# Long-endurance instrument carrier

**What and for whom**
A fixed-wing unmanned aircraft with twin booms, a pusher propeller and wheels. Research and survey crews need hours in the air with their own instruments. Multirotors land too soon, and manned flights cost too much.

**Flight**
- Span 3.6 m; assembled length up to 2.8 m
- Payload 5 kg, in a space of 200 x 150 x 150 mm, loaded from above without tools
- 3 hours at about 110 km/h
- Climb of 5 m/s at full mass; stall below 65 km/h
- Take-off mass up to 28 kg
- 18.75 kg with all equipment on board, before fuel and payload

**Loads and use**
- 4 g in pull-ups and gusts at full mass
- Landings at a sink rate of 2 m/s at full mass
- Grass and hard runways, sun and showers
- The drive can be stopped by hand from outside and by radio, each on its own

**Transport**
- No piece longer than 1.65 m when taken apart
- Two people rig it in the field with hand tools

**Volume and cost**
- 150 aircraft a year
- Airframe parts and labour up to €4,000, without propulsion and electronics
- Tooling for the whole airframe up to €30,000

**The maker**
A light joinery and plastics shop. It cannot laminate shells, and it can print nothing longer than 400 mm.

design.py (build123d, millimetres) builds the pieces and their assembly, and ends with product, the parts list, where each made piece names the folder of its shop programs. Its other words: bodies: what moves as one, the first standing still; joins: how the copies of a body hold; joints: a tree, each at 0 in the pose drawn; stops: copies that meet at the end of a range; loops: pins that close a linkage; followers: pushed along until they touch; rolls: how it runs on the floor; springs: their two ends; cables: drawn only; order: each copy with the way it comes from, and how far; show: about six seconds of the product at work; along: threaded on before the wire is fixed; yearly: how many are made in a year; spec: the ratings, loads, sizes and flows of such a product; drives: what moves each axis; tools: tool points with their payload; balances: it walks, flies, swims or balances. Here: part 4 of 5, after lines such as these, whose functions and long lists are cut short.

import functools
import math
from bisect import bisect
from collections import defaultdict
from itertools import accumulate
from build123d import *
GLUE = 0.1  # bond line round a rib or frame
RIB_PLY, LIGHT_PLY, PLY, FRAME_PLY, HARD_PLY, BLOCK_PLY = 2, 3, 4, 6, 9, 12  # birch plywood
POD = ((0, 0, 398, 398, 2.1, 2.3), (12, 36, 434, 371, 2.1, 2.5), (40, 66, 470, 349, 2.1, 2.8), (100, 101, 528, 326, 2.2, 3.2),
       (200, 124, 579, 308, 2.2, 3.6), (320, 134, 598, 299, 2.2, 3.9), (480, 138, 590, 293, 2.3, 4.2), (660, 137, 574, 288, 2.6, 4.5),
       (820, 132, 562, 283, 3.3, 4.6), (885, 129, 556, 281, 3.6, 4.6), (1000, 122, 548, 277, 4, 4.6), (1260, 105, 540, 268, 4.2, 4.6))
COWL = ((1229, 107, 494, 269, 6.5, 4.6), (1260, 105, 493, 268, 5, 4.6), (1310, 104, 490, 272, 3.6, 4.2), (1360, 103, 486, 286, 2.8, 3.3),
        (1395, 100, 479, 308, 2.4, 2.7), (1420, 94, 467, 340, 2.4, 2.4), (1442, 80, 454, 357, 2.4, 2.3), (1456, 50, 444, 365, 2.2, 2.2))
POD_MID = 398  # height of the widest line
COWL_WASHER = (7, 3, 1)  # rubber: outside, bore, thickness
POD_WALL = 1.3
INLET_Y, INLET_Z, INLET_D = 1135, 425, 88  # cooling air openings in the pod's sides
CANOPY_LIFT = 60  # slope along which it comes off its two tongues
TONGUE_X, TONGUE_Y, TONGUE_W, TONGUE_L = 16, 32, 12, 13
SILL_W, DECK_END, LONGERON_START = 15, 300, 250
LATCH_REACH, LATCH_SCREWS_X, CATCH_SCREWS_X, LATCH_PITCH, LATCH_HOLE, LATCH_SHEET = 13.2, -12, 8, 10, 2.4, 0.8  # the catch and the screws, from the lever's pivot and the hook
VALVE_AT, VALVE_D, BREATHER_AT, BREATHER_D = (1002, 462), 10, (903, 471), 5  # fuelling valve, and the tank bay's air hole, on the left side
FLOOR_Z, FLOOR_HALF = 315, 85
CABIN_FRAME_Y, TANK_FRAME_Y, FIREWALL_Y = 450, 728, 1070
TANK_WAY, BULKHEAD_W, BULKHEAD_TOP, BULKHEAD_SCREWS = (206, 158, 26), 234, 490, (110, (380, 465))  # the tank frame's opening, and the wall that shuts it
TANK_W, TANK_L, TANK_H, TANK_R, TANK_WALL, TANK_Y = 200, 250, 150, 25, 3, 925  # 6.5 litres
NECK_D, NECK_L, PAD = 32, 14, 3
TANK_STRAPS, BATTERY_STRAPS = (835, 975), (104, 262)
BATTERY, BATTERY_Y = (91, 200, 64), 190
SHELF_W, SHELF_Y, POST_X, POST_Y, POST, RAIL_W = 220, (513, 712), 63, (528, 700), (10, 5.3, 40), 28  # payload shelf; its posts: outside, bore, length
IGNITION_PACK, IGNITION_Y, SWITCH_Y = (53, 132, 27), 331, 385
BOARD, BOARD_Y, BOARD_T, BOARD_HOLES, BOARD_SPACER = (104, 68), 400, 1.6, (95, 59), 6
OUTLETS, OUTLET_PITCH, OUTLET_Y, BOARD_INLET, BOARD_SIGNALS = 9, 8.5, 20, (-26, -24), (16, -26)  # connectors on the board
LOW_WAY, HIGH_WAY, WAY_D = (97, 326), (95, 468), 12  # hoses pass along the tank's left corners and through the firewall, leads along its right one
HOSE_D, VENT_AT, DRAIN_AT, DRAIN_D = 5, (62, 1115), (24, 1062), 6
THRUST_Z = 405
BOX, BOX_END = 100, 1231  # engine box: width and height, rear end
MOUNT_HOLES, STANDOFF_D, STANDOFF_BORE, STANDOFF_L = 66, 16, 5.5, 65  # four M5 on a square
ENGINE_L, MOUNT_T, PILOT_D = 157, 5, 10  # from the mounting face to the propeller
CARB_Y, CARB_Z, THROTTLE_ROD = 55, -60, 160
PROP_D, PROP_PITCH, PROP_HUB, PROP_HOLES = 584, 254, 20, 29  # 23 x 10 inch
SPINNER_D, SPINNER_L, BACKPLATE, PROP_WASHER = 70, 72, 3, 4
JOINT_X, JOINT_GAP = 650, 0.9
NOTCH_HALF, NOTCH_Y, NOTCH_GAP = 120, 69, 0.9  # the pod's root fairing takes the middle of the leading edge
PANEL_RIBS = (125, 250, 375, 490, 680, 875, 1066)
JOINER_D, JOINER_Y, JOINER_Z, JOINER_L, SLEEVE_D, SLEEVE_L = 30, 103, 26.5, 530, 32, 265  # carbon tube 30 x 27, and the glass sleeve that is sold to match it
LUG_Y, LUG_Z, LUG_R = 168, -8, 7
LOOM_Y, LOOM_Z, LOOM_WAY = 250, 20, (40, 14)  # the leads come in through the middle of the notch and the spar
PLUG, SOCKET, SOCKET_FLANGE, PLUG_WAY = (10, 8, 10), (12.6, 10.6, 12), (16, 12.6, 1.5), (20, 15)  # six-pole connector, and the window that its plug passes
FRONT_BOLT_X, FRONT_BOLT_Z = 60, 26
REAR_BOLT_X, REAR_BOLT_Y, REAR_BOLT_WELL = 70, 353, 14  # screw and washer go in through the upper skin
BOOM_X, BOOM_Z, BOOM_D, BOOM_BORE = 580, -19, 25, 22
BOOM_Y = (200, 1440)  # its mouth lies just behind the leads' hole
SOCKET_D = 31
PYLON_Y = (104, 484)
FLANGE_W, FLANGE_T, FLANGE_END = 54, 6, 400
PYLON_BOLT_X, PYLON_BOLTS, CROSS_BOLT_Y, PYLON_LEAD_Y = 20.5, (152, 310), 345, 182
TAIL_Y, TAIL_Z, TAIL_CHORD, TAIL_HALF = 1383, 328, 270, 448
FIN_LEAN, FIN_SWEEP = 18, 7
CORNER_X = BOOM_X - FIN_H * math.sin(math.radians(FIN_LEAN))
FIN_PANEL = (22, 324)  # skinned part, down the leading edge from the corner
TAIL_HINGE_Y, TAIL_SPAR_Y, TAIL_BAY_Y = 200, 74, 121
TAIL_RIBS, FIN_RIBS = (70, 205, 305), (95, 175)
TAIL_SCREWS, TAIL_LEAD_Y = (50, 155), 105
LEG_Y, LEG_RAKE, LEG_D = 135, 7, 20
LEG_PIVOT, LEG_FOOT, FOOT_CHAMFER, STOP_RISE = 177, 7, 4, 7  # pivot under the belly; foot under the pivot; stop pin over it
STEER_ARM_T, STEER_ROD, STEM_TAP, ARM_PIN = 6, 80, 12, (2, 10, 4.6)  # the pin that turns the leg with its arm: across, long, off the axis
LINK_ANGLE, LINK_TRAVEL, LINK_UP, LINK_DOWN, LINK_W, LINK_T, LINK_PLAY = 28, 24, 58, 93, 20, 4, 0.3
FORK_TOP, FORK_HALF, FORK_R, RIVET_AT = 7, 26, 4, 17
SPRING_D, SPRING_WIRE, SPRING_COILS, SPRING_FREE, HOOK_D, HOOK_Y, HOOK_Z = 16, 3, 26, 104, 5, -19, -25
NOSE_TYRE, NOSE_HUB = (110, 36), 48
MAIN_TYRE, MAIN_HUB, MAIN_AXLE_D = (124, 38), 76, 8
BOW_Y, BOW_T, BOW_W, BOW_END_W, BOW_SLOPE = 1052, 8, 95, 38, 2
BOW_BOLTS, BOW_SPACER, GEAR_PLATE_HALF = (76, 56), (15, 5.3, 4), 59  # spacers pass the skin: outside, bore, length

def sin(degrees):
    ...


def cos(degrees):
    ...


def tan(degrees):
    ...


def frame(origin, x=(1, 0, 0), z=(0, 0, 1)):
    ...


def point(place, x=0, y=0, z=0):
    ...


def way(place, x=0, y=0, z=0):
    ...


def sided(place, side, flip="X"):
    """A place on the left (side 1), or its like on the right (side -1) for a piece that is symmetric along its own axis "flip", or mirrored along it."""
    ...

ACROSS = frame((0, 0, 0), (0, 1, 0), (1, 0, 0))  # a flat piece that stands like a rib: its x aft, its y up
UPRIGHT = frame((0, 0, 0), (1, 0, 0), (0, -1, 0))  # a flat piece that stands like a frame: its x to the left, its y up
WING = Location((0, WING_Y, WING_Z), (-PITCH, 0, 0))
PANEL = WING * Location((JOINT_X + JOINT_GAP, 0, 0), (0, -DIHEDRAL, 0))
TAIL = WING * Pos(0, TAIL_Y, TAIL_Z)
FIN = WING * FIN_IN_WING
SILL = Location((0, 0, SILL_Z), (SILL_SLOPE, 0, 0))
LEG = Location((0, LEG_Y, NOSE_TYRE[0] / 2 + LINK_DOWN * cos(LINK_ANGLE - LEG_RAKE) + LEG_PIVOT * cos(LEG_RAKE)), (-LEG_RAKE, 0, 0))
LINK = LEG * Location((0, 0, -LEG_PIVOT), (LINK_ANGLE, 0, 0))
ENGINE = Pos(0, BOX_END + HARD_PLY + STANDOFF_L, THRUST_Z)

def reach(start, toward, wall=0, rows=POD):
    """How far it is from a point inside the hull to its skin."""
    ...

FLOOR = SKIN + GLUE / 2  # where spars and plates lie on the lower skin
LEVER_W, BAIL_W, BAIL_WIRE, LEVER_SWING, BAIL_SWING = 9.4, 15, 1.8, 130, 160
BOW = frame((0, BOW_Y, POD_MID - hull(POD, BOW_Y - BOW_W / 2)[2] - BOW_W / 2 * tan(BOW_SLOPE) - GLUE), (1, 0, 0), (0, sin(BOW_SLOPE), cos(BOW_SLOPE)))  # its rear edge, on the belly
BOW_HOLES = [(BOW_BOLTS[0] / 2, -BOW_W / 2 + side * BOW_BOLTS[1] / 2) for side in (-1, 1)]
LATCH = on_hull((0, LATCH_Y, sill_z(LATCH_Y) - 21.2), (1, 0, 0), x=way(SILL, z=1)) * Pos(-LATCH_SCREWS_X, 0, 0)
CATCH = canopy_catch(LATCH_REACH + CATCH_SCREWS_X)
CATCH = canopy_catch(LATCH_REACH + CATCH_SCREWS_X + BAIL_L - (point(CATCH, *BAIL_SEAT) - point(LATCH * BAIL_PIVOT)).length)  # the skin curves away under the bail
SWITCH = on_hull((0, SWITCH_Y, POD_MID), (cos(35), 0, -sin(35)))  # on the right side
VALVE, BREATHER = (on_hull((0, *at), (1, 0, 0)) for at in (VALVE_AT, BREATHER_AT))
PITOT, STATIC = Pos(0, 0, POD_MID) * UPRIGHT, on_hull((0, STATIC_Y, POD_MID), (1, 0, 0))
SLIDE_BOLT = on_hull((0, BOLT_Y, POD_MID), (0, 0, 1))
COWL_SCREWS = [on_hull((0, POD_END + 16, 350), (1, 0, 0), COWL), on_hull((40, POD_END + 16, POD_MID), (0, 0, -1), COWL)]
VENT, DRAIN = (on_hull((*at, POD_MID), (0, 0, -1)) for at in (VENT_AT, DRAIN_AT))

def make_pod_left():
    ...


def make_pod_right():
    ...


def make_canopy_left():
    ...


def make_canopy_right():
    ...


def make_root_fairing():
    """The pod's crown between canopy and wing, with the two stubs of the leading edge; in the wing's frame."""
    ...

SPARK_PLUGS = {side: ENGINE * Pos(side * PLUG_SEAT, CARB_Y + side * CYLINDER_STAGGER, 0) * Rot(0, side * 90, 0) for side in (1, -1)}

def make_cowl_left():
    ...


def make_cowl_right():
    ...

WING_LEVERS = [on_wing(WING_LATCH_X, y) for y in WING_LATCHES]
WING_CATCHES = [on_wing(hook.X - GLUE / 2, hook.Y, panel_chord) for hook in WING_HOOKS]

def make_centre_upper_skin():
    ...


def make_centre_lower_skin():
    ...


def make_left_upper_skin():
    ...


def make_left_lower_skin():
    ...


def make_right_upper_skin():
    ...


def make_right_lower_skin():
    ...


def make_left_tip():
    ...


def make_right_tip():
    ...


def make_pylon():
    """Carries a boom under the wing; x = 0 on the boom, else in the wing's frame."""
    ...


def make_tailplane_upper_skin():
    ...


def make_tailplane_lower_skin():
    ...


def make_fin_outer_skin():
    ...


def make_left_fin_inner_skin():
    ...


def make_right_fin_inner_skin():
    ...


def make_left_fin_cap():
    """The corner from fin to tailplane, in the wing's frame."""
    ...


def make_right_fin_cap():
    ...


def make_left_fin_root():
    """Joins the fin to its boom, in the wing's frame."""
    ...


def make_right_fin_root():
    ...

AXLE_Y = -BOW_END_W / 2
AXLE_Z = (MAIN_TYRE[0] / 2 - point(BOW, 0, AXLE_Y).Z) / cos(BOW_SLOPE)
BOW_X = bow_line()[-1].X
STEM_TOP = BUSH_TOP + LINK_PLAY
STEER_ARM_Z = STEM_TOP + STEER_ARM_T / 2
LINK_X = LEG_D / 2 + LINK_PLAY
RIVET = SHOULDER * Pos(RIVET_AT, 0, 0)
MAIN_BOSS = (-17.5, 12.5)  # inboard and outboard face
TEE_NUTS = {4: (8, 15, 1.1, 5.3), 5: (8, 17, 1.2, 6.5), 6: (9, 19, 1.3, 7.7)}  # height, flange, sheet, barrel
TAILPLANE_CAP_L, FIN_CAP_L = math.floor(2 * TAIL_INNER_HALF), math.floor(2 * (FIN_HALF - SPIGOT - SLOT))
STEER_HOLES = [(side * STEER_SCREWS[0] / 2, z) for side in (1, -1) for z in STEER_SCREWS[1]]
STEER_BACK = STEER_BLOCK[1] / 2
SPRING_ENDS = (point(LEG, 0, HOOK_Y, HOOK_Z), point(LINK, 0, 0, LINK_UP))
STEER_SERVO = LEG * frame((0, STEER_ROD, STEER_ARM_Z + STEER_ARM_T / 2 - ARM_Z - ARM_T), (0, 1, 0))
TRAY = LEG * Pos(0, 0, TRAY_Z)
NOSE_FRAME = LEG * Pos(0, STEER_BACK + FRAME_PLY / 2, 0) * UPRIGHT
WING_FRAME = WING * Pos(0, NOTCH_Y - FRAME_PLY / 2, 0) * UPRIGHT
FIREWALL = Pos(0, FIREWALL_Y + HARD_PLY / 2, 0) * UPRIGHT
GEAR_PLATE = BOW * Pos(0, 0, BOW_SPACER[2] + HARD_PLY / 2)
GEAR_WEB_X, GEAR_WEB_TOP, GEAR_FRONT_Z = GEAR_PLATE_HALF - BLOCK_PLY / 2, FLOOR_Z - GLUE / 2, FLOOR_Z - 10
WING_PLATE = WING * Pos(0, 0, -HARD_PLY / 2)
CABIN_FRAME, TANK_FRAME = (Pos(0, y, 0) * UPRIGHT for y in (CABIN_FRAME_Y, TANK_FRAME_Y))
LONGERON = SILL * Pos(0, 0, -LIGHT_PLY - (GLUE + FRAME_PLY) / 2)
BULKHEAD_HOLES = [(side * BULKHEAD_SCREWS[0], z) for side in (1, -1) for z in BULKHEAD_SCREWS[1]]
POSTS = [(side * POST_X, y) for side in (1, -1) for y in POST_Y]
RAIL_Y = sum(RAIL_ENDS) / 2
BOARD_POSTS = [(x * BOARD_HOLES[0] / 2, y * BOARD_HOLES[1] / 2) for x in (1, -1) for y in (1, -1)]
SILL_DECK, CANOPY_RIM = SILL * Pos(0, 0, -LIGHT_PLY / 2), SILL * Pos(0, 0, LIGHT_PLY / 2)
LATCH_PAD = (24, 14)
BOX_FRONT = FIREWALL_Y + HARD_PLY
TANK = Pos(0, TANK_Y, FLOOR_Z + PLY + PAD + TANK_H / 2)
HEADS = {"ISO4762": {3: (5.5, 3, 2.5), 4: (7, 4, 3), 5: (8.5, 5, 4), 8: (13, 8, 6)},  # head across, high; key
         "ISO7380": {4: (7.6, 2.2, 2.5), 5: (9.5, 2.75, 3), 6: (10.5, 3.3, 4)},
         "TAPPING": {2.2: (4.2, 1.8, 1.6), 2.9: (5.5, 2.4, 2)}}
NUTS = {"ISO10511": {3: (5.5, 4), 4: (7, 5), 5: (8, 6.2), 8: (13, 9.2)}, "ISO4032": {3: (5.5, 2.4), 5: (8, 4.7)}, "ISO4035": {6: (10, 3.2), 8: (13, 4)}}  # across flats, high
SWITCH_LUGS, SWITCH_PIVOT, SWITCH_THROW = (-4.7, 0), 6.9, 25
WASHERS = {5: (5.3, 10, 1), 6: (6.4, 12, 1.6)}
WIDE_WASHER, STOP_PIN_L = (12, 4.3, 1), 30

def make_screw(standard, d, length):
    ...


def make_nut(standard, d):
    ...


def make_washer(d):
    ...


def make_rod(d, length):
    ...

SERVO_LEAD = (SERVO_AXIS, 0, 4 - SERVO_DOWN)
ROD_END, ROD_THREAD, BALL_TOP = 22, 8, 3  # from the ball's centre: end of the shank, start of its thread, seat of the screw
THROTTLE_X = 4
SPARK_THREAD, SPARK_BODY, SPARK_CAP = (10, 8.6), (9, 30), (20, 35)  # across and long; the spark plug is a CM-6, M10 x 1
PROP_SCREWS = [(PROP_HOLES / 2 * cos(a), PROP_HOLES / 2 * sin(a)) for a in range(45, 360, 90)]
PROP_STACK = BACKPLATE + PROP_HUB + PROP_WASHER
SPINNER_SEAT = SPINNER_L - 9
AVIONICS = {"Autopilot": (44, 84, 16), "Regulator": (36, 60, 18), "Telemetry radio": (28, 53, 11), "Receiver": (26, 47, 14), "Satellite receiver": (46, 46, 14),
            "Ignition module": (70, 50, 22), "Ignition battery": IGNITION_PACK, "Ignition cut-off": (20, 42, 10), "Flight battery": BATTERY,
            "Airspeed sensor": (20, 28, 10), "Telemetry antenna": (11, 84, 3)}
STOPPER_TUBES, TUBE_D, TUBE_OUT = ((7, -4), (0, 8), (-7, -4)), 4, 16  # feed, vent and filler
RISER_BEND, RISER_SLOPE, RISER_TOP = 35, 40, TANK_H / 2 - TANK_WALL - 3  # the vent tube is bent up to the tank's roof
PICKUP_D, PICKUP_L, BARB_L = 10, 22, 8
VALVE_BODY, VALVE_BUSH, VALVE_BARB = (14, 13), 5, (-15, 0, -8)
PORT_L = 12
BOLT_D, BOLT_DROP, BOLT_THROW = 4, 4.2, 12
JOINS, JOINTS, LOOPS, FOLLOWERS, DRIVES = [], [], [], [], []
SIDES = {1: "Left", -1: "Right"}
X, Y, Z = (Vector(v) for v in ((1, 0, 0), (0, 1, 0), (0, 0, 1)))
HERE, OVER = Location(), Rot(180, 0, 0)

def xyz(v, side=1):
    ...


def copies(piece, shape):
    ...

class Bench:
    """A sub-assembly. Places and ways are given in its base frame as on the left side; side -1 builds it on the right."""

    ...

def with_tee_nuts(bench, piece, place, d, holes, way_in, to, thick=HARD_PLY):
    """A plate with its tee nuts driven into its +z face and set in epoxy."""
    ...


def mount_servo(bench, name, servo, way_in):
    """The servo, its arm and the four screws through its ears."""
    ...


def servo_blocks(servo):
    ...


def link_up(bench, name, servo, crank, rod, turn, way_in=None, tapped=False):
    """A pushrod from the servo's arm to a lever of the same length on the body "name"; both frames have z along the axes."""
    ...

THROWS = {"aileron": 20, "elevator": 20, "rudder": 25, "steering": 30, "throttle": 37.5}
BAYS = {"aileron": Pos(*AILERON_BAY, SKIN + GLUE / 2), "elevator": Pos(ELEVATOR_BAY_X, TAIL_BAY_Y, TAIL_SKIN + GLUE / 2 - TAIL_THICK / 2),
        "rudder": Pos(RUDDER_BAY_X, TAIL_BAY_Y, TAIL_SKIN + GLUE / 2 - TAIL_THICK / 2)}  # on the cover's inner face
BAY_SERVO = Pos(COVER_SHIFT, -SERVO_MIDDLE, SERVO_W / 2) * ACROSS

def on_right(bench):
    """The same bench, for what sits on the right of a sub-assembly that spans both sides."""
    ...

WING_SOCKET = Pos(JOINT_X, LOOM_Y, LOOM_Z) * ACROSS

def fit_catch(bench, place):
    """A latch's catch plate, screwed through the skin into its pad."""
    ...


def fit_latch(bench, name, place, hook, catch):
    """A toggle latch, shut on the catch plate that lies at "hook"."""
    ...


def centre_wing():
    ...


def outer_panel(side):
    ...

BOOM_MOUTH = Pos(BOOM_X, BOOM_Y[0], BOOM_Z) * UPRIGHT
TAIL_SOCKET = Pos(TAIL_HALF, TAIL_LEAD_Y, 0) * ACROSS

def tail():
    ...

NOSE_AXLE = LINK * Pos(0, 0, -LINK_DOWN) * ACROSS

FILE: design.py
def nose_gear():
    gear, fork = Bench("nose gear", LEG), Bench("nose fork", LINK, body="suspension")
    wall = gear.flat("Nose frame", LEG.inverse() * NOSE_FRAME)
    tray = gear.flat("Steering tray", LEG.inverse() * TRAY, Y * 30, [wall])
    servo = LEG.inverse() * STEER_SERVO
    gear.put("Servo block", [place * Pos(0, 0, -PLY) for place in servo_blocks(servo)], Z * -30, [tray])
    block = gear.put("Steering block", HERE, Y * -30)
    behind = [Pos(x, STEER_BACK + FRAME_PLY, z) * Rot(-90, 0, 0) for x, z in STEER_HOLES]
    gear.fasten("Wide washer", behind, 25)
    gear.fasten("Block screw, thread lock", [place * Pos(0, 0, WIDE_WASHER[2]) for place in behind], 25)
    gear.put("Leg collar", HERE, Z * -80, [block], "press")
    leg = gear.put("Nose leg", HERE, Z * -90, body="steering")
    gear.fasten("Spring pin", Pos(-ARM_PIN[2], 0, STEM_TOP + ARM_PIN[1] / 2), 20, to=[leg], by="press", body="steering")
    gear.flat("Steering arm", Pos(0, 0, STEER_ARM_Z), Z * 30, body="steering")
    gear.fasten("Leg screw, thread lock", Pos(0, 0, STEM_TOP + STEER_ARM_T), 25, body="steering")  # without it the leg drops out of the finished pod
    mount_servo(gear, "steering", servo, Z * 40)
    link_up(gear, "steering", servo, servo * Pos(-STEER_ROD, 0, 0), 60, THROWS["steering"], Z * 5, tapped=True)
    fork.put("Fork", HERE)
    for side, hand in SIDES.items():
        fork.put(f"{hand} link", HERE, way(sided(RIVET, side), z=30))
        fork.fasten("Rivet", sided(RIVET, side) * Pos(0, 0, LINK_T), 30)
    top = Pos(0, 0, LINK_UP) * ACROSS
    fork.put("Spring spacer", top, Z * 30)
    fork.fasten("Pivot screw", top * Pos(0, 0, LINK_X + LINK_T), 40)
    fork.fasten("Lock nut M4", top * OVER * Pos(0, 0, LINK_X + LINK_T), 20)
    axle = LINK.inverse() * NOSE_AXLE
    fork.step([fork.place(piece, axle, body="nose wheel") for piece in ("Nose hub", "Nose tyre")], Z * -90)
    fork.fasten("Nose axle", axle * Pos(0, 0, FORK_HALF), 70)
    fork.fasten("Lock nut M5", axle * OVER * Pos(0, 0, FORK_HALF), 20)
    gear.take(fork, Z * -90)
    pivot = Pos(0, 0, -LEG_PIVOT) * ACROSS
    gear.fasten("Pivot screw", pivot * Pos(0, 0, LINK_X + LINK_T), 40, body="suspension")
    gear.fasten("Lock nut M4", pivot * OVER * Pos(0, 0, LINK_X + LINK_T), 20, body="suspension")
    gear.fasten("Stop pin", Pos(STOP_PIN_L / 2, 0, STOP_RISE - LEG_PIVOT) * ACROSS, 40, to=[leg], by="press", body="steering")
    gear.fasten("Hook nut", Pos(0, -LEG_D / 2, HOOK_Z) * UPRIGHT, 20, body="steering")
    gear.fasten("Hook screw", Pos(0, HOOK_Y - SPRING_D / 2, HOOK_Z) * UPRIGHT, 40, body="steering")
    hook, eye = (point(LEG.inverse(), *p) for p in SPRING_ENDS)
    gear.put("Nose spring", frame(hook - (eye - hook).normalized() * HOOK_D / 2, X, eye - hook), X * 40, body="steering")
    gear.hinge("suspension", "steering", pivot, [0, LINK_TRAVEL], holds_by="load")
    gear.hinge("nose wheel", "suspension", LEG.inverse() * NOSE_AXLE)
    return gear, wall, tray


def under_skin(place, corners):
    """The place sunk until a flat pad with these corners (x, y, hull) lies against the skin's inside."""
    return place * Pos(0, 0, min(reach(point(place, x, y, -20), way(place, z=1), POD_WALL + GLUE / 2, rows) for x, y, rows in corners) - 20)


def latch_pad(place):
    return under_skin(place, [(x * LATCH_PAD[0] / 2, y * LATCH_PAD[1] / 2, POD) for x in (-1, 1) for y in (-1, 1)]) * Pos(0, 0, -HARD_PLY / 2)


THROTTLE = ENGINE * Pos(THROTTLE_X, CARB_Y, CARB_Z) * ACROSS
THROTTLE_SERVO = THROTTLE * Pos(-THROTTLE_ROD, 0, 0)
DECK_Z = FLOOR_Z + PLY
UNITS = {"Autopilot": Pos(0, 622, DECK_Z), "Regulator": Pos(0, 492, DECK_Z) * Rot(0, 0, 90), "Telemetry radio": Pos(50, 615, DECK_Z), "Receiver": Pos(-50, 615, DECK_Z),
         "Satellite receiver": SILL * Pos(78, 250, 0), "Flight battery": SILL * Pos(0, BATTERY_Y, 0), "Airspeed sensor": Pos(74, 395, DECK_Z),
         "Telemetry antenna": Pos(127, CABIN_FRAME_Y + PLY / 2, 380) * Rot(-90, 0, 0),
         "Ignition module": Pos(0, 1112, THRUST_Z + BOX / 2), "Ignition battery": Pos(0, IGNITION_Y, DECK_Z) * Rot(0, 0, 90), "Ignition cut-off": Pos(-70, 415, DECK_Z)}
BOARD_PLACE = Pos(0, BOARD_Y, DECK_Z + BOARD_SPACER)
STOPPER = TANK * Pos(0, -TANK_L / 2 - NECK_L, 0) * UPRIGHT
PICKUP = TANK * Pos(0, TANK_L / 2 - TANK_R - PICKUP_L, TANK_WALL + (PICKUP_D - TANK_H) / 2) * UPRIGHT
SHELF_Z = DECK_Z + POST[2]
HUB = ENGINE * Pos(0, ENGINE_L, 0) * Rot(-90, 0, 0)
SWITCH_SEAT = under_skin(SWITCH, [(x, y, POD) for x in (-6.6, 6.6) for y in (-4, 4)])
VALVE_SEAT = under_skin(VALVE, [(VALVE_BODY[0] / 2 * cos(a), VALVE_BODY[0] / 2 * sin(a), POD) for a in range(0, 360, 45)])
BOLT = under_skin(SLIDE_BOLT, [(x, y, POD) for x in (-22, 0, 18) for y in (-5, 5)])


def pod(shop):
    """The frames are glued together, and the two halves are bonded round them."""
    firewall = shop.flat("Firewall", FIREWALL)
    webbed = Bench("tank floor and webs")
    tank_floor = webbed.flat("Tank floor", Pos(0, 0, FLOOR_Z + PLY / 2))
    webs = webbed.flat("Gear web", [Pos(side * GEAR_WEB_X, 0, 0) * ACROSS for side in (1, -1)], Z * -40, [tank_floor])
    JOINS.extend([name, firewall, "glue"] for name in (tank_floor, *webs))
    shop.take(webbed, Y * -30)
    wing_frame = shop.flat("Wing frame", WING_FRAME, Y * -160, [tank_floor, *webs])
    bolts = [(side * x, y) for x, y in BOW_HOLES for side in (1, -1)]
    gear_plate = with_tee_nuts(shop, "Gear plate", GEAR_PLATE, 5, bolts, way(GEAR_PLATE, z=-40), [firewall, wing_frame, *webs])
    tank_frame = shop.flat("Tank frame", TANK_FRAME, Y * -30, [tank_floor])
    floor = shop.flat("Cabin floor", Pos(0, 0, FLOOR_Z + PLY / 2), Y * -30, [tank_frame])
    cabin_frame = shop.flat("Cabin frame", CABIN_FRAME, Z * -180, [floor])
    for side in (1, -1):
        rail = Pos(side * POST_X, RAIL_Y, FLOOR_Z - HARD_PLY / 2) * Rot(0, 180, 0)
        with_tee_nuts(shop, "Floor rail", rail, 5, [(0, y - RAIL_Y) for y in POST_Y], Z * -40, [floor, cabin_frame, tank_frame])
    shop.flat("Board pad", Pos(0, BOARD_Y, FLOOR_Z - HARD_PLY / 2), Z * -40, [floor])
    longerons = [half.flat("Longeron", LONGERON, X * 30, [cabin_frame, tank_frame]) for half in (shop, on_right(shop))]
    sill = shop.flat("Sill", SILL_DECK, Z * 30, longerons)
    gear, nose_frame, tray = nose_gear()
    JOINS.append([nose_frame, sill, "glue"])
    shop.take(gear, Z * -130)
    sides = shop.flat("Box side", [Pos(side * (BOX - PLY) / 2, 0, THRUST_Z) * ACROSS for side in (1, -1)], Y * 30, [firewall])
    decks = shop.flat("Box deck", [Pos(0, 0, THRUST_Z + side * (BOX - PLY) / 2) * Rot(0, 0, 90) for side in (-1, 1)], Y * 190, [firewall, *sides])
    mounts = [(x * MOUNT_HOLES / 2, y * MOUNT_HOLES / 2) for x in (1, -1) for y in (1, -1)]
    with_tee_nuts(shop, "Engine plate", Pos(0, BOX_END + HARD_PLY / 2, THRUST_Z) * UPRIGHT, 5, mounts, Y * 30, sides + decks)
    with_tee_nuts(shop, "Wing seat", WING_PLATE * Rot(0, 180, 0), 6, [(side * REAR_BOLT_X, REAR_BOLT_Y) for side in (1, -1)], way(WING, z=40), sides)
    shop.put("Servo block", servo_blocks(THROTTLE_SERVO), Z * -30, decks[:1])
    mount_servo(shop, "throttle", THROTTLE_SERVO, Z * -40)
    frames = [nose_frame, tray, sill, cabin_frame, tank_frame, wing_frame, firewall]
    shells, tapes = [], []
    for (side, hand), longeron in zip(SIDES.items(), longerons):
        half = Bench(f"pod {hand.lower()}", side=side)
        shell = half.put(f"Pod {hand.lower()}", HERE)
        for place in COWL_SCREWS:
            corners = [(x, y, POD if x < -16 else COWL) for x in (-36, -17, -10, 8) for y in (-6, 6)]
            half.flat("Cowl lug", under_skin(place, corners) * Pos(-14, 0, -FRAME_PLY / 2), way(place, z=-30), [shell])
        if side > 0:
            half.flat("Latch pad", latch_pad(LATCH * Pos(LATCH_SCREWS_X, 0, 0)), way(LATCH, z=-30), [shell])
            half.put("Fuel valve", VALVE_SEAT, way(VALVE, z=-30))
            half.fasten("Valve ring", VALVE, 20)
            half.fasten("Pressure port", STATIC, 20, to=[shell])
            tapes = [half.put(tape, HERE, X * -30, [shell]) for tape in ("Nose tape", "Keel tape")]  # half their width stands out, and the other shell is closed onto it
        else:
            unit = [half.place("Ignition switch", SWITCH_SEAT, "Y"), half.place("Switch lever", SWITCH_SEAT * Pos(0, 0, SWITCH_PIVOT), "Y", "ignition switch")]
            tilted = way(SWITCH * Rot(0, -SWITCH_THROW / 2, 0), z=30)
            half.step(unit, [way(SWITCH, z=-9.5), -tilted])
            half.put("Switch nut", SWITCH, [way(SWITCH, z=8), tilted])
            half.hinge("ignition switch", "airframe", SWITCH_SEAT * Pos(0, 0, SWITCH_PIVOT), [0, SWITCH_THROW], Y, holds_by=unit)
        JOINS.extend([shell, other, "glue"] for other in frames + [longeron] + (shells + tapes if shells else []))
        shells.append(shell)
        shop.take(half, X * (side * 160))
    shop.put("Root fairing", WING, way(WING, z=70), [wing_frame, *shells])
    shop.fasten("Pressure port", PITOT, 20, to=shells[:1])
    return floor, tank_floor, sill, decks[1], cabin_frame, mounts, gear_plate


def equipment(shop, floor, tank_floor, sill, deck, cabin_frame):
    shop.flat("Tank pad", Pos(0, TANK_Y, DECK_Z + PAD / 2), [Z * 5, Y * -400, Z * 300], [tank_floor])
    tank = Bench("tank")
    shell = tank.put("Fuel tank", TANK)
    tank.put("Fuel pickup", PICKUP, [Z * (TANK.position.Z - PICKUP.position.Z), Y * -TANK_L])  # it hangs on the end of the feed hose
    hooked_in = [Y * -17.5, Z * -16, Y * -15.5, Vector(0, -cos(RISER_SLOPE), -sin(RISER_SLOPE)) * 110]
    tank.put("Tank stopper", STOPPER, hooked_in, [shell], "press")
    shop.take(tank, [Y * -395, Z * 300])
    shop.flat("Tank strap", [TANK * Pos(0, y - TANK_Y, 0) * UPRIGHT for y in TANK_STRAPS], to=[shell, tank_floor], by="tie", in_place="tied")
    bulkhead = TANK_FRAME * Pos(0, 0, (FRAME_PLY + LIGHT_PLY) / 2)
    shop.flat("Tank bulkhead", bulkhead, [Vector(0, -120, 3), Z * 300])
    shop.fasten("Bulkhead screw", [bulkhead * Pos(x, z, LIGHT_PLY / 2) for x, z in BULKHEAD_HOLES], 100)
    pack = shop.put("Ignition battery", UNITS["Ignition battery"], Z * 300)
    shop.flat("Ignition strap", Pos(0, IGNITION_Y, DECK_Z) * UPRIGHT, to=[pack, floor], by="tie", in_place="tied")
    posts = [BOARD_PLACE * Pos(x, y, 0) for x, y in BOARD_POSTS]
    shop.fasten("Board spacer", [place * Pos(0, 0, -BOARD_SPACER) for place in posts], 300)
    shop.put("Servo board", BOARD_PLACE, Z * 300)
    shop.fasten("Board screw", [place * Pos(0, 0, BOARD_T) for place in posts], 300)
    for on, units in ((floor, ("Regulator", "Autopilot", "Telemetry radio", "Receiver", "Airspeed sensor", "Ignition cut-off")), (sill, ["Satellite receiver"]), (deck, ["Ignition module"])):
        for unit in units:
            shop.put(unit, UNITS[unit], Z * 300, [on])
    shop.put("Telemetry antenna", UNITS["Telemetry antenna"], [Vector(-60, 20, 0), Z * 300], [cabin_frame])
    shop.fasten("Shelf post", [Pos(x, y, DECK_Z) for x, y in POSTS], 300)
    shop.flat("Payload shelf", Pos(0, 0, SHELF_Z + PLY / 2), Z * 300)
    shop.fasten("Washer M5", [Pos(x, y, SHELF_Z + PLY) for x, y in POSTS], 300)
    shop.fasten("Shelf screw, thread lock", [Pos(x, y, SHELF_Z + PLY + WASHERS[5][2]) for x, y in POSTS], 300)
    battery = shop.put("Flight battery", UNITS["Flight battery"], Z * 100)
    shop.flat("Battery strap", [SILL * Pos(0, y, 0) * UPRIGHT for y in BATTERY_STRAPS], to=[battery, sill], by="tie", in_place="tied")

def power_plant(shop, mounts):
    aft = [ENGINE * Pos(x, 0, z) * Rot(-90, 0, 0) for x, z in mounts]
    shop.fasten("Engine standoff", [place * Pos(0, 0, -STANDOFF_L) for place in aft], 80)
    unit = [shop.place("Engine", ENGINE), shop.place("Crankshaft", HUB, body="propeller"), shop.place("Throttle lever", THROTTLE, body="throttle")]
    shop.step(unit, Y * 100)
    shop.fasten("Engine screw, thread lock", [place * Pos(0, 0, MOUNT_T) for place in aft], 160)
    link_up(shop, "throttle", THROTTLE_SERVO, THROTTLE, 140, THROWS["throttle"], [X * 8, Z * -12, Y * 320])
    cowl = Bench("cowl")
    left = cowl.put("Cowl left", HERE)
    cowl.put("Cowl right", HERE, X * -40, [left, *(cowl.put(f"Cowl {seam} tape", HERE, X * -30, [left]) for seam in ("crown", "keel"))])
    shop.take(cowl, [Vector(0, 22, -1), Y * 260])
    for half in (shop, on_right(shop)):
        for place in COWL_SCREWS:
            half.fasten("Cowl washer", place, 30)
            half.fasten("Cowl screw", place * Pos(0, 0, COWL_WASHER[2]), 30)
    for place in SPARK_PLUGS.values():
        shop.fasten("Plug cap", place, 50, to=shop.fasten("Spark plug", place, 50), by="press")
    for piece, z in (("Spinner backplate", 0), ("Propeller", BACKPLATE), ("Propeller washer", BACKPLATE + PROP_HUB)):
        shop.fasten(piece, HUB * Pos(0, 0, z), 60, body="propeller")
    shop.fasten("Propeller screw, thread lock", [HUB * Pos(x, y, PROP_STACK) for x, y in PROP_SCREWS], 60, body="propeller")
    shop.fasten("Spinner", HUB * Pos(0, 0, BACKPLATE), 60, body="propeller")
    shop.fasten("Spinner screw, thread lock", HUB * Pos(0, 0, BACKPLATE + SPINNER_SEAT), 80, body="propeller")
    shop.hinge("propeller", "airframe", HUB)
    DRIVES.append({"joint": "propeller", "by": unit[:2], "rated": 5.9, "peak": 6.5, "speed": 8500 * 6})


def main_gear(shop, gear_plate):
    shop.fasten("Bow spacer", [BOW * Pos(side * x, y, BOW_SPACER[2]) * OVER for x, y in BOW_HOLES for side in (1, -1)], 30, to=[gear_plate])
    gear = Bench("main gear", BOW)
    gear.put("Main bow", HERE)
    for half in (gear, on_right(gear)):
        name = f"{SIDES[half.side].lower()} wheel"
        foot, thin = Pos(BOW_X + BOW_T, AXLE_Y, AXLE_Z) * ACROSS, NUTS["ISO4035"][MAIN_AXLE_D][1]
        middle = foot * Pos(0, 0, thin + LINK_PLAY - MAIN_BOSS[0])
        wheel = Bench(name, BOW, half.side)
        wheel.put("Main axle", middle * Pos(0, 0, MAIN_BOSS[1] + LINK_PLAY))
        wheel.step([wheel.place(piece, middle, body=name) for piece in ("Main hub", "Main tyre")], X * -70)
        wheel.put("Axle nut", foot, X * -30)
        half.take(wheel, X * 40)
        half.fasten("Lock nut M8", foot * OVER * Pos(0, 0, BOW_T), 20)
        half.hinge(name, "airframe", middle)
    shop.take(gear, Z * -60)
    under = [BOW * Pos(side * x, y, -BOW_T) * OVER for x, y in BOW_HOLES for side in (1, -1)]
    shop.fasten("Washer M5", under, 30)
    shop.fasten("Bow screw, thread lock", [place * Pos(0, 0, WASHERS[5][2]) for place in under], 30)


def rigging(shop):
    """The pylons go onto the centre wing for good; the rest is what the crew does in the field."""
    rig = Bench(shop.name, WING)
    rig.steps = shop.steps
    halves, (wing, sockets) = (rig, on_right(rig)), centre_wing()
    for half in (wing, on_right(wing)):
        half.put("Pylon", Pos(BOOM_X, 0, 0), Z * -40)
        for out in (1, -1):
            seats = [Pos(BOOM_X + out * PYLON_BOLT_X, y, -FLANGE_T) * OVER for y in PYLON_BOLTS]
            half.put("Wide washer", seats, X * (out * 20))
            half.fasten("Pylon screw, nylon patch", [place * Pos(0, 0, WIDE_WASHER[2]) for place in seats], 50)
    rig.take(wing, Z * 120)
    for seats, travel in (([Pos(side * FRONT_BOLT_X, NOTCH_Y - FRAME_PLY, FRONT_BOLT_Z) * UPRIGHT for side in (1, -1)], 180),
                          ([Pos(side * REAR_BOLT_X, REAR_BOLT_Y, FLOOR + FRAME_PLY) for side in (1, -1)], 50)):
        rig.fasten("Washer M6", seats, travel)
        rig.fasten("Wing screw, nylon patch", [place * Pos(0, 0, WASHERS[6][2]) for place in seats], travel)
    rig.take(tail(), Y * 300)
    for half, socket in zip(halves, sockets):
        cross, lug = Pos(BOOM_X, CROSS_BOLT_Y, BOOM_Z) * ACROSS, Pos(JOINT_X, LUG_Y, LUG_Z) * ACROSS
        half.fasten("Boom screw", cross * Pos(0, 0, SOCKET_D / 2 + 1), 50)
        half.fasten("Lock nut M4", cross * OVER * Pos(0, 0, SOCKET_D / 2 + 1), 20)
        half.put("Lead plug", WING_SOCKET, X * 30, [socket], "snap")  # mated by hand on the panel's slack lead, before the panel is pushed home
        panel, catches = outer_panel(half.side)
        half.take(panel, X * (JOINER_L / 2 + 20))
        for which, place, hook, catch in zip(("front", "rear"), WING_LEVERS, WING_CATCHES, catches):
            fit_latch(half, f"{SIDES[half.side].lower()} {which} latch", place, WING.inverse() * PANEL * hook, catch)
        half.fasten("Lug screw", lug * Pos(0, 0, PLY), 30)
        half.fasten("Lock nut M4", lug * OVER * Pos(0, 0, PLY), 20)


LIFT, CANOPY_OFF = way(SILL, 0, cos(CANOPY_LIFT), sin(CANOPY_LIFT)), 300


def close_up(shop):
    """The canopy lifts off with its two tongues once the latch is open and the bolt drawn back."""
    lid = Bench("canopy", body="canopy")
    rim = lid.flat("Canopy frame", CANOPY_RIM)
    lid.flat("Canopy tongue", [SILL * Pos(side * TONGUE_X, TONGUE_Y, 0) * ACROSS for side in (1, -1)], LIFT * 30, [rim])
    shell = lid.put("Canopy left", HERE, X * 60, [rim])
    other = lid.put("Canopy right", HERE, X * -60, [rim, shell, lid.put("Canopy tape", HERE, X * -30, [shell])])
    lid.flat("Latch pad", latch_pad(CATCH * Pos(CATCH_SCREWS_X, 0, 0) * Rot(0, 0, 90)), way(CATCH, z=-30) + Z * 6, [shell])
    catch = fit_catch(lid, CATCH)
    unit = [lid.place("Bolt housing", BOLT), lid.place("Slide bolt", BOLT, body="canopy bolt")]
    lid.step(unit, way(BOLT, z=-30))
    JOINS.extend([unit[0], half, "glue"] for half in (shell, other))
    shop.take(lid, LIFT * CANOPY_OFF)
    fit_latch(shop, "canopy latch", LATCH, CATCH, catch)
    JOINTS.append({"name": "canopy", "type": "slide", "on": "airframe", "moves": "canopy", "at": xyz(point(SILL, 0, TONGUE_Y)), "axis": xyz(LIFT), "range": [0, CANOPY_OFF],
                   "comes_out": True, "holds_by": "hand", "after": {"canopy latch lever": LEVER_SWING, "canopy latch bail": BAIL_SWING}})
    JOINTS.append({"name": "canopy bolt", "type": "slide", "on": "canopy", "moves": "canopy bolt", "at": xyz(BOLT.position), "axis": xyz(way(BOLT, x=1)),
                   "range": [0, BOLT_THROW], "holds_by": unit})


def plan():
    shop = Bench("aircraft")
    *seats, mounts, gear_plate = pod(shop)
    equipment(shop, *seats)
    power_plant(shop, mounts)
    main_gear(shop, gear_plate)
    rigging(shop)
    close_up(shop)
    return shop.steps


ORDER = plan()


# The pieces

PAINT = "#b9c2d4 paint"
MADE = {
    ("ASA", PAINT): ["Pod left", "Pod right", "Canopy left", "Canopy right"],
    ("plywood", PAINT): ["Centre upper skin", "Centre lower skin", "Left upper skin", "Left lower skin", "Right upper skin", "Right lower skin",
                         "Tailplane upper skin", "Tailplane lower skin", "Fin outer skin", "Left fin inner skin", "Right fin inner skin"],
    ("PPSU", "#b9c2d4 plastic"): ["Cowl left", "Cowl right"],
    ("PA12", PAINT): ["Root fairing", "Left tip", "Right tip", "Pylon", "Left fin cap", "Right fin cap", "Left fin root", "Right fin root"],
    ("PA12", "white plastic"): ["Socket holder"],
    ("cedar", PAINT): ["Left aileron", "Right aileron", "Left elevator", "Right elevator", "Left rudder", "Right rudder",
                       "Centre leading edge", "Left leading edge", "Right leading edge", "Tailplane leading edge", "Fin leading edge"],
    ("plywood", "plywood"): ["Centre rib", *(f"Panel rib {k + 1}" for k in range(len(PANEL_RIBS))), "Joint rib", "Aileron rib", "Centre spar web", "Panel spar web",
                             "Sleeve rib", "Root rib", "Bolt rib", "Rib doubler", "Panel root rib", "Centre box web", "Panel box web", "Centre joiner block", "Inner joiner block", "Outer joiner block",
                             "Notch wall", "Wing bolt plate", "Pylon plate", "Tail rib", "Tailplane end rib", "Tailplane spar", "Fin spar", "Servo frame", "Nose frame",
                             "Steering tray", "Cabin frame", "Tank frame", "Wing frame", "Firewall", "Gear plate", "Cabin floor", "Tank floor", "Sill", "Canopy frame",
                             "Canopy tongue", "Latch pad", "Cowl lug", "Box side", "Box deck", "Engine plate", "Wing seat", "Gear web", "Floor rail", "Board pad", "Payload shelf",
                             "Longeron", "Tank bulkhead"],
    ("plywood", "dark grey paint"): ["Servo cover"],
    ("spruce", "spruce"): ["Centre rear spar", "Panel rear spar", "Tailplane rear spar", "Fin rear spar"],
    ("beech", "beech"): ["Servo block"],
    ("aluminium 7075-T6", PAINT): ["Main bow"],
    ("aluminium 7075-T6", "aluminium"): ["Nose leg"],
    ("structural steel S355", "zinc steel"): ["Fork", "Left link", "Right link"],
    ("aluminium 6061-T6", "aluminium"): ["Steering block", "Steering arm", "Spring spacer", "Engine standoff"],
    ("aluminium 5052-H32", "aluminium"): ["Aileron horn", "Tail horn"],
    ("acetal (POM)", "white plastic"): ["Leg collar"],
    ("stainless steel 304", "stainless steel"): ["Nose spring"],
    ("HDPE", "white plastic"): ["Fuel tank"],
    ("foam", "dark grey foam"): ["Tank pad"],
    ("FR4", "green plastic"): ["Servo board"]}
STANDARD = {  # socket cap screws are of class 12.9, button heads of 10.9
    "Servo screw": "TAPPING 2.2x9.5", "Cover screw": "TAPPING 2.2x9.5", "Latch screw": "TAPPING 2.2x9.5", "Cowl screw": "TAPPING 2.9x9.5",
    "Board screw": "TAPPING 2.9x19", "Link screw": "ISO4762 M3x18", "Steering link screw, thread lock": "ISO4762 M3x14", "Tail screw, nylon patch": "ISO4762 M4x16",
    "Lug screw": "ISO4762 M4x16", "Block screw, thread lock": "ISO4762 M4x20", "Pylon screw, nylon patch": "ISO7380 M4x20", "Boom screw": "ISO7380 M4x40",
    "Pivot screw": "ISO7380 M4x35", "Hook screw": "ISO7380 M5x35", "Bow screw, thread lock": "ISO7380 M5x25", "Nose axle": "ISO7380 M5x60", "Main axle": "ISO4762 M8x55",
    "Wing screw, nylon patch": "ISO7380 M6x20", "Engine screw, thread lock": "ISO4762 M5x80", "Propeller screw, thread lock": "ISO4762 M5x40",
    "Spinner screw, thread lock": "ISO4762 M5x55", "Pushrod nut": "ISO4032 M3", "Hook nut": "ISO4032 M5", "Axle nut": "ISO4035 M8", "Rivet": "RIVET 4x8",
    "Shelf screw, thread lock": "ISO4762 M5x60", "Leg screw, thread lock": "ISO4762 M4x16", "Bulkhead screw": "TAPPING 2.2x9.5", "Switch nut": "ISO4035 M6x0.75",
    **{f"Lock nut M{d}": f"ISO10511 M{d}" for d in NUTS["ISO10511"]}, **{f"Washer M{d}": f"ISO7089 M{d}" for d in WASHERS},
    **{f"Pushrod {length}": f"ROD M3x{length}" for length in (50, 60, 80, 140)}}


def standard(piece):
    family, size = STANDARD[piece].split()
    numbers = [float(n) for n in size.lstrip("M").split("x")]
    if family in HEADS:
        return make_screw(family, *numbers)
    return make_nut(family, numbers[0]) if family in NUTS else make_rod(*numbers) if family == "ROD" else make_washer(*numbers)


def bought(name, material, finish, grams, **words):
    return {"bought": name, "material": material, "finish": finish, "grams": grams, **words}


def tapped(d, pitch, start, end):
    return {"male": False, "d": d, "pitch": pitch, "from": list(start), "to": list(end)}


SERVO = "hobby servo standard 60 g, digital, 180 deg, 2 N m, with potentiometer and 25 mm aluminium arm"
SWITCH_UNIT = "miniature on-off toggle switch with M6 bush, 3 A"
TWIN = "aero motor, opposed twin two-stroke petrol engine 61 cc, 5.2 kW at 8500 rpm, with carburettor, mufflers and Hall sensor"
BALL_LINK, HINGE, BOLT_UNIT = "ball link M3, nylon, with steel ball", "pinned nylon hinge 4.7 x 44", "hatch latch with 4 mm slide bolt and detent"
NOSE_WHEEL, MAIN_WHEEL = (f"wheel {d} x {width}, rubber tyre on aluminium hub with sealed ball bearings, bore {bore}" for d, width, bore in ((*NOSE_TYRE, 5), (*MAIN_TYRE, MAIN_AXLE_D)))
CARBON = ("carbon fibre", "#202124 plastic")
BOUGHT = {
    "Boom": bought("carbon fibre tube 25 x 22 x 1240", *CARBON, 214),
    "Wing joiner": bought("carbon fibre tube 30 x 27 x 530", *CARBON, 110),
    "Centre spar cap": bought("pultruded carbon fibre strip 20 x 3 x 1292", *CARBON, 120),
    "Panel spar cap": bought("pultruded carbon fibre strip 12 x 2 x 1064", *CARBON, 40),
    "Tailplane spar cap": bought(f"pultruded carbon fibre strip 10 x 1 x {TAILPLANE_CAP_L}", *CARBON, 13.6),
    "Fin spar cap": bought(f"pultruded carbon fibre strip 10 x 1 x {FIN_CAP_L}", *CARBON, 4.4),
    "Joiner sleeve": bought("glass fibre sleeve 32 x 30.2 x 265", "glass fibre", "#b8b99a plastic", 44),
    "Locating pin": bought("carbon fibre rod 8 x 145", *CARBON, 11),
    "Nose tyre": bought(NOSE_WHEEL, "rubber", "black rubber", 125), "Nose hub": bought(NOSE_WHEEL, "aluminium", "aluminium", 80),
    "Main tyre": bought(MAIN_WHEEL, "rubber", "black rubber", 140), "Main hub": bought(MAIN_WHEEL, "aluminium", "aluminium", 120),
    "Servo case": bought(SERVO, "pa6, glass-filled", "black plastic", 58.8), "Servo arm": bought(SERVO, "aluminium", "aluminium", 4),
    "Link socket": bought(BALL_LINK, "pa6", "black plastic", 0.7, threads=[tapped(3, 0.5, (ROD_THREAD, 0, 0), (ROD_END, 0, 0))]),
    "Link ball": bought(BALL_LINK, "stainless steel", "stainless steel", 1.3),
    "Hinge fork": bought(HINGE, "pa6", "white plastic", 0.5), "Hinge tongue": bought(HINGE, "pa6", "white plastic", 0.4),
    "Lead plug": bought("six-pole keyed plug with latch, 3 mm pitch, 5 A a pole", "pa6", "black plastic", 2),
    "Lead socket": bought("six-pole keyed panel socket with flange, 3 mm pitch, 5 A a pole", "pa6", "black plastic", 2),
    "Engine": bought(TWIN, "aluminium", "aluminium", 1450,
                     threads=[tapped(SPARK_THREAD[0], 1, *(xyz(point(ENGINE.inverse() * place, z=z)) for z in (-SPARK_THREAD[1] - 2, 0))) for place in SPARK_PLUGS.values()]),
    "Throttle lever": bought(TWIN, "brass", "brass", 10),
    "Crankshaft": bought(TWIN, "steel", "steel", 300, threads=[tapped(5, 0.8, (0, 0, 5), (0, 0, PROP_STACK)), *(tapped(5, 0.8, (x, y, -17), (x, y, 0)) for x, y in PROP_SCREWS)]),
    "Propeller": bought("pusher propeller 23 x 10, two blades, carbon fibre", *CARBON, 150),
    "Propeller washer": bought("propeller washer 44 x 4, four M5 on 29", "aluminium", "aluminium", 15),
    "Spinner": bought("spinner cone 70 mm with centre post", "aluminium", "aluminium", 55), "Spinner backplate": bought("spinner backplate 70 mm", "aluminium", "aluminium", 30),
    "Flight battery": bought("lithium polymer battery 6S 22.2 V 22 Ah, with protection, thermistor, 30 A fuse and XT90 plug", "plastic", "#30343c plastic", 2500),
    "Regulator": bought("switching regulator 22.2 V to 6 V 25 A and 5 V 3 A", "aluminium", "black paint", 70),
    "Autopilot": bought("autopilot 5 V with inertial and pressure sensors, 14 servo outputs and battery monitor", "plastic", "black plastic", 40),
    "Telemetry radio": bought("telemetry radio 5 V 0.5 W", "plastic", "black plastic", 25),
    "Telemetry antenna": bought("self-adhesive flat dipole antenna 84 x 11, with coaxial lead", "plastic", "black plastic", 4),
    "Airspeed sensor": bought("differential pressure airspeed sensor 5 V, 7 kPa", "plastic", "black plastic", 6),
    "Pressure port": bought("flush pressure port 4 mm with barb for 2.5 mm hose", "aluminium", "aluminium", 0.3),
    "Receiver": bought("radio control receiver 5 V, 2.4 GHz, with built-in antennas", "plastic", "black plastic", 17),
    "Satellite receiver": bought("satellite receiver with compass, 5 V", "plastic", "black plastic", 32),
    "Ignition module": bought("capacitor discharge ignition for two cylinders, 4.8 to 8.4 V 1 A", "aluminium", "aluminium", 190),
    "Spark plug": bought("spark plug CM-6, M10 x 1", "steel", "nickel plated", 14, threads=[{**tapped(SPARK_THREAD[0], 1, (0, 0, -SPARK_THREAD[1]), (0, 0, 0)), "male": True}]),
    "Plug cap": bought("shielded spark plug cap for CM-6, silicone boot", "silicone", "black rubber", 20),
    "Ignition battery": bought("lithium iron phosphate battery 6.6 V 5 Ah, with protection, thermistor and 5 A fuse", "plastic", "blue plastic", 320),
    "Ignition cut-off": bought("opto-isolated ignition cut-off switch with servo input, 4.8 to 8.4 V 4 A", "plastic", "red plastic", 15),
    "Ignition switch": bought(SWITCH_UNIT, "brass", "nickel plated", 3.4, threads=[{**tapped(6, 0.75, (0, 0, 0.5), (0, 0, 9)), "male": True}]),
    "Switch lever": bought(SWITCH_UNIT, "brass", "chrome", 0.9),
    "Battery strap": bought("hook-and-loop strap 20 x 350", "fabric", "black fabric", 7, flexible=True),
    "Ignition strap": bought("hook-and-loop strap 20 x 400", "fabric", "black fabric", 8, flexible=True),
    "Tank strap": bought("hook-and-loop strap 20 x 750", "fabric", "black fabric", 15, flexible=True),
    "Tank stopper": bought("expanding tank stopper 26 mm for petrol, with clamp screw and three brass tubes, one bent as the vent", "rubber NBR", "black rubber", 22),
    "Fuel pickup": bought("weighted fuel pickup 10 x 22 with barb for 3 mm hose", "brass", "nickel plated", 13),
    "Fuel valve": bought("self-closing fuelling valve for petrol, M10 x 1 bush, barb for 3 mm hose", "aluminium", "aluminium", 8,
                         threads=[{**tapped(VALVE_D, 1, (0, 0, 0.5), (0, 0, VALVE_BUSH)), "male": True}]),
    "Valve ring": bought("ring nut M10 x 1, 16 x 3", "aluminium", "aluminium", 1, threads=[tapped(VALVE_D, 1, (0, 0, 0), (0, 0, 3))]),
    **{piece: bought(f"glass fibre tape 30 x 0.4 x {length}, laid in epoxy", "glass fibre", "#b8b99a plastic", round(0.021 * length), flexible=True)
       for piece, length in (("Nose tape", 145), ("Keel tape", 1070), ("Canopy tape", 750), ("Cowl crown tape", 230), ("Cowl keel tape", 260))},
    **{f"Latch {part}": bought("flat over-centre hatch latch 40 x 15 with wire bail and open lever, zinc steel, 200 N", "zinc steel", "zinc steel", grams) for part, grams in (("base", 1.8), ("lever", 2.5), ("bail", 1.1))},
    "Catch plate": bought("catch plate 16 wide for the flat hatch latch, zinc steel, 200 N", "zinc steel", "zinc steel", 1.1),
    "Bolt housing": bought(BOLT_UNIT, "pa6", "black plastic", 3), "Slide bolt": bought(BOLT_UNIT, "stainless steel", "stainless steel", 4),
    "Spring pin": bought("slotted spring pin ISO 8752 2 x 10, heavy duty, 2.82 kN", "spring steel", "oiled spring steel", 0.15),
    "Stop pin": bought("slotted spring pin ISO 8752 4 x 30, heavy duty, 11.24 kN", "spring steel", "oiled spring steel", 1.8),
    "Wide washer": bought("large washer ISO7093 M4, 12 x 1, zinc steel", "mild steel", "zinc steel", 0.8),
    "Shelf post": bought("round spacer M5 x 40, bore 5.3, outside 10, aluminium", "aluminium", "aluminium", 6),
    "Bow spacer": bought("round spacer M5 x 4, bore 5.3, outside 15, aluminium", "aluminium", "aluminium", 1.7),
    "Cowl washer": bought("rubber washer 7 x 3 x 1", "rubber NBR", "grey rubber", 0.04),
    "Board spacer": bought("round spacer M3 x 6, bore 3.2, outside 6, nylon", "pa6", "natural white nylon", 0.14),
    **{f"Tee nut M{d}": bought(f"tee nut M{d} x {high}, four prongs, steel", "mild steel", "zinc steel", grams, threads=[tapped(d, pitch, (0, 0, sheet - high), (0, 0, sheet))])
       for (d, (high, _, sheet, *_)), pitch, grams in zip(TEE_NUTS.items(), (0.7, 0.8, 1), (2, 2.7, 3.8))}}
PIECES = {**{name: {"folder": name.lower().replace(" ", "_"), "material": material, "finish": finish} for (material, finish), names in MADE.items() for name in names},
          **{name: {"bought": size} for name, size in STANDARD.items()}, **BOUGHT}
PIECES["Nose leg"]["threads"] = [tapped(HOOK_D, 0.8, (0, -LEG_D / 2, HOOK_Z), (0, LEG_D / 2, HOOK_Z))]


def cable(d, finish, *points, side=1, bend=4):
    """A cable in straight runs through these points, its corners rounded to so many diameters."""
    points = [Vector(p) for p in points]
    ways = [(b - a).normalized() for a, b in zip(points, points[1:])]
    through = [(points[0], ways[0])]
    for corner, before, after in zip(points[1:], ways, ways[1:]):
        cut = bend * d * tan(before.get_angle(after) / 2)
        through += [(corner - before * cut, before), (corner + after * cut, after)]
    return {"d": d, "finish": finish, "through": [["airframe", xyz(p, side), xyz(v, side)] for p, v in through + [(points[-1], ways[-1])]]}


def port(unit, x, end, out=0):
    """A socket in a unit's front (end -1) or rear face (end 1), or a point that far out from it."""
    width, length, high = AVIONICS[unit]
    return point(UNITS[unit], x, end * (length / 2 + out), high / 2)


def outlet(number, rise=0):
    """One of the board's servo outlets, counted from its edge."""
    return point(BOARD_PLACE, ((OUTLETS - 1) / 2 - number) * OUTLET_PITCH, OUTLET_Y, BOARD_T + rise)


def into_servo(servo):
    return point(servo * Pos(SERVO_LEAD), 16), point(servo, *SERVO_LEAD)


SERVO_CABLE = (2.5, "#7a2a1e plastic")


def cabin_lane(lane, rise):
    """Aft along the floor's edge, and up behind the shelf to that height over the bulkhead."""
    x, y, z = 73 + 3.5 * lane, TANK_FRAME_Y - 11, DECK_Z + 14
    return (x, CABIN_FRAME_Y + 30, z), (x, y, z), (x, y, BULKHEAD_TOP + rise)


def from_board(number, lane):
    rise = 26 + 3.5 * number
    return outlet(number), outlet(number, rise), (73 + 3.5 * lane, BOARD_Y + OUTLET_Y + 4 + 4 * number, BOARD_PLACE.position.Z + BOARD_T + rise)


def wing_leads(side):
    """Rudder, elevator and aileron of one side: over the bulkhead, in through the wing's notch, and on through the ribs, the pylon, the boom and the fin."""
    back = SOCKET_FLANGE[2] + PLUG[2]

    def up(k):
        x = 12 - 4 * k
        return *from_board(k, 2 - k), *cabin_lane(2 - k, 14), point(WING, x, 30 - 3 * k, LOOM_Z), point(WING, x, LOOM_Y - 8 + 4 * k, LOOM_Z)

    def coil(k):
        """Down into the pylon and forward under its roof; the five turns in its nose are the slack that the boom's plug is drawn out on."""
        x, y, front, r = BOOM_X + 2 + 3 * k, PYLON_LEAD_Y - 2 + 4 * k, PYLON_Y[0] + 22 + 3 * k, 8.5
        roof = [point(WING, x + out, at, BOOM_Z + 9.5 - 2.5 * k) for out, at in ((0, y), (3, front))]
        turns = [point(WING, BOOM_X + r * u, front + 1.5 * n + 5 * (n > 1), BOOM_Z - 2 + r * v) for n, (u, v) in enumerate(([(1, -1), (-1, -1), (-1, 1), (1, 1)] * 5)[:-1])]
        return (point(WING, BOOM_X - 50 + 4 * k, LOOM_Y - 8 + 4 * k, LOOM_Z), point(WING, x, y, LOOM_Z), *roof, *turns,
                point(WING * BOOM_MOUTH, 2 - 4 * k, 0, back + 6), point(WING * BOOM_MOUTH, 2 - 4 * k, 0, back))

    def aft(k, x):
        """From the boom's socket, over its cross screw and up into the fin."""
        foot = Vector(BOOM_X + x, BOOM_Y[1] + 18 - x, BOOM_Z + 6)
        return (*(point(WING * BOOM_MOUTH, x, rise, -run) for rise, run in ((0, SOCKET[2]), (0, 25), (6, 65))), point(WING, *foot),
                point(WING, *(foot + Vector(-2 - 24 * sin(FIN_LEAN), 0, 24 * cos(FIN_LEAN)))), point(FIN, FIN_PANEL[1] - 40, TAIL_BAY_Y + 36 + 3 * k, 4 * k - 1.2))
    panel_slack = [point(WING, JOINT_X + x, y, LOOM_Z) for x, y in ((back, LOOM_Y), (35, LOOM_Y), (35, 165), (70, 165), (70, LOOM_Y + 14))]
    fin_slack = [point(FIN, x, y, z) for x, y, z in ((FIN_RIBS[0] - 15, TAIL_BAY_Y + 39, 2.8), (FIN_RIBS[0] - 15, 86, 0), (52, 86, 0), (52, TAIL_LEAD_Y + 4, 0), (30, TAIL_LEAD_Y + 4, 0))]
    return [cable(*SERVO_CABLE, *points, side=side, bend=3) for points in (
        (*up(0), *coil(0)), (*up(1), *coil(1)), (*up(2), point(WING * WING_SOCKET, z=-SOCKET[2])),
        (*panel_slack, point(PANEL, PANEL_RIBS[1] + 30, LOOM_Y + 16, 14), *into_servo(PANEL * BAYS["aileron"] * BAY_SERVO)),
        (*aft(0, 2), *into_servo(FIN * BAYS["rudder"] * BAY_SERVO)),
        (*aft(1, -2), *fin_slack, point(TAIL, CORNER_X + 2, TAIL_LEAD_Y), point(TAIL * TAIL_SOCKET, z=back)),
        (point(TAIL * TAIL_SOCKET, z=-SOCKET[2]), point(TAIL, TAIL_HALF - 45, TAIL_LEAD_Y), point(TAIL, TAIL_RIBS[-1] + 30, TAIL_BAY_Y + 36, -1.2),
         *into_servo(TAIL * BAYS["elevator"] * BAY_SERVO)))]


def past_tank(way, across=0, up=0, end=BOX_FRONT + 22):
    x, z = way
    return (x + across, TANK_Y - TANK_L / 2 - 5, z + up), (x + across, end, z + up)


def mirrored(*points):
    return [Vector(-p.X, p.Y, p.Z) for p in map(Vector, points)]


def ports(unit, x, end, out):
    """Out of a unit's socket, and that far on."""
    return port(unit, x, end), port(unit, x, end, out)


def pod_leads():
    signal, air = (2.5, "grey plastic"), (4, "clear")
    inlet, signals = (BOARD_PLACE * Pos(x, y, BOARD_T) for x, y in (BOARD_INLET, BOARD_SIGNALS))
    lugs = mirrored(*(point(SWITCH_SEAT, x, 0, z) for x in SWITCH_LUGS for z in (-13.9, -30)))
    low, high, module = DECK_Z + 3, DECK_Z + 66, UNITS["Ignition module"] * Pos(-AVIONICS["Ignition module"][0] / 2, 0, 11)
    leads = [
        cable(5, "red plastic", *ports("Flight battery", 20, 1, 40), (54, 492, high), *ports("Regulator", 0, -1, 24)[::-1]),
        cable(4, "red plastic", *ports("Regulator", -6, 1, 22), (-52, 486, high), point(inlet, z=60), point(inlet)),
        cable(*signal, *ports("Regulator", 10, 1, 18), *ports("Autopilot", -16, -1, 25)[::-1]),
        cable(3, "grey plastic", *ports("Autopilot", -6, -1, 18), (-6, 535, DECK_Z + 26), (10, 495, DECK_Z + 30), (BOARD_SIGNALS[0], 460, high), point(signals, z=58), point(signals)),
        *(cable(*signal, *ports(unit, 0, 1, 45), *ports("Autopilot", x, 1, 22)[::-1]) for unit, x in (("Receiver", -12), ("Telemetry radio", 12))),
        cable(*signal, *ports("Satellite receiver", 0, 1, 55), (96, 380, DECK_Z + 30), (96, 440, low + 4), (78, 500, low + 4), (74, 556, low + 4), *ports("Autopilot", 16, -1, 14)[::-1]),
        cable(*signal, *ports("Airspeed sensor", -2, 1, 30), (72, 540, low), *ports("Autopilot", 6, -1, 30)[::-1]),
        cable(2, "black plastic", *ports("Telemetry radio", 6, -1, 14), (64, 566, DECK_Z + 24), (105, 545, DECK_Z + 30), *(point(UNITS["Telemetry antenna"], 0, 28, z) for z in (30, 3))),
        cable(*air, point(PITOT, z=-PORT_L), point(PITOT, z=-40), (60, 120, POD_MID - 6), (71, 190, POD_MID - 8), (71, 260, DECK_Z + 40), *ports("Airspeed sensor", -3, -1, 75)[::-1]),
        cable(*air, point(STATIC, z=-PORT_L), point(STATIC, z=-45), *ports("Airspeed sensor", 5, -1, 50)[::-1]),
        cable(*SERVO_CABLE, outlet(3), outlet(3, 42), (-4, DECK_END - 15, DECK_Z + 46), *into_servo(STEER_SERVO)),
        cable(*SERVO_CABLE, *mirrored(*from_board(3, 3), *cabin_lane(3, 7), *past_tank(HIGH_WAY, -1.5, 2.5)), (-80, 1150, 400), (-50, BOX_END - 5, THRUST_Z + CARB_Z), *into_servo(THROTTLE_SERVO)),
        cable(*SERVO_CABLE, outlet(4), outlet(4, 46), (-62, 462, DECK_Z + 50), *ports("Ignition cut-off", 6, 1, 26)[::-1]),
        cable(2, "red plastic", *ports("Ignition battery", 20, 1, 14), *lugs[1::-1]),
        cable(2, "red plastic", *lugs[2:], *ports("Ignition cut-off", -5, -1, 16)[::-1], bend=3),
        cable(2, "black plastic", *ports("Ignition battery", -20, 1, 14), (-80, IGNITION_Y, DECK_Z + 36), *ports("Ignition cut-off", 5, -1, 22)[::-1]),
        cable(*SERVO_CABLE, *ports("Ignition cut-off", -6, 1, 14), *mirrored(*cabin_lane(4, 7), *past_tank(HIGH_WAY, 2, -2, module.position.Y)), point(module)),
        cable(*signal, port("Ignition module", 0, 1), (0, BOX_END + 30, THRUST_Z + BOX / 2 + 11), point(ENGINE, 0, 105, 50), point(ENGINE, 0, 105, 24.5))]
    for side, plug in SPARK_PLUGS.items():
        cap = plug * Pos(0, -SPARK_CAP[0] / 2, 10)
        leads.append(cable(5, "black rubber", port("Ignition module", side * 22, 1), (side * 22, BOX_END + 25, THRUST_Z + BOX / 2 + 11), point(cap, y=-35), point(cap)))
    return leads

def fuel_hoses():
    """Each is wired onto its barb or tube"""
    feed, vent, filler = (STOPPER * Pos(x, y, 0) for x, y in STOPPER_TUBES)
    carburettor, barb, front = point(ENGINE, -8, CARB_Y - 18, CARB_Z), VALVE_SEAT * Pos(VALVE_BARB), TANK_FRAME_Y + 20
    return [cable(HOSE_D, "yellow plastic", *points) for points in (
        (point(PICKUP, z=BARB_L), point(PICKUP, z=70), point(feed, z=-70), point(feed, z=-TUBE_OUT)),
        (point(feed, z=TUBE_OUT), point(feed, z=38), (70, front, 345), *past_tank(LOW_WAY, 0, -2), (60, 1150, 305), (-8, BOX_END + 30, 305), carburettor - Y * 30, carburettor),
        (point(vent, z=TUBE_OUT), point(vent, z=38), (66, front, 466), *past_tank(HIGH_WAY, -1, 1), (90, INLET_Y, INLET_Z - 25), point(VENT, z=-40), point(VENT, z=2)),
        (point(filler, z=TUBE_OUT), point(filler, z=47), (88, front - 6, 436), *past_tank(HIGH_WAY, 6, -6, TANK_Y), point(barb, x=-25), point(barb)))]


if __name__ == "__main__":
    assembly = Compound(children=[
        *copies("Pod left", make_pod_left()),  # Pod left
        *copies("Pod right", make_pod_right()),  # Pod right
        *copies("Canopy left", make_canopy_left()),  # Canopy left
        *copies("Canopy right", make_canopy_right()),  # Canopy right
        *copies("Centre upper skin", make_centre_upper_skin()),  # Centre upper skin
        *copies("Centre lower skin", make_centre_lower_skin()),  # Centre lower skin
        *copies("Left upper skin", make_left_upper_skin()),  # Left upper skin
        *copies("Left lower skin", make_left_lower_skin()),  # Left lower skin
        *copies("Right upper skin", make_right_upper_skin()),  # Right upper skin
        *copies("Right lower skin", make_right_lower_skin()),  # Right lower skin
        *copies("Tailplane upper skin", make_tailplane_upper_skin()),  # Tailplane upper skin
        *copies("Tailplane lower skin", make_tailplane_lower_skin()),  # Tailplane lower skin
        *copies("Fin outer skin", make_fin_outer_skin()),  # Fin outer skin
        *copies("Left fin inner skin", make_left_fin_inner_skin()),  # Left fin inner skin
        *copies("Right fin inner skin", make_right_fin_inner_skin()),  # Right fin inner skin
        *copies("Cowl left", make_cowl_left()),  # Cowl left
        *copies("Cowl right", make_cowl_right()),  # Cowl right
        *copies("Root fairing", make_root_fairing()),  # Root fairing
        *copies("Left tip", make_left_tip()),  # Left tip
        *copies("Right tip", make_right_tip()),  # Right tip
        *copies("Pylon", make_pylon()),  # Pylon
        *copies("Left fin cap", make_left_fin_cap()),  # Left fin cap
        *copies("Right fin cap", make_right_fin_cap()),  # Right fin cap
        *copies("Left fin root", make_left_fin_root()),  # Left fin root
        *copies("Right fin root", make_right_fin_root()),  # Right fin root
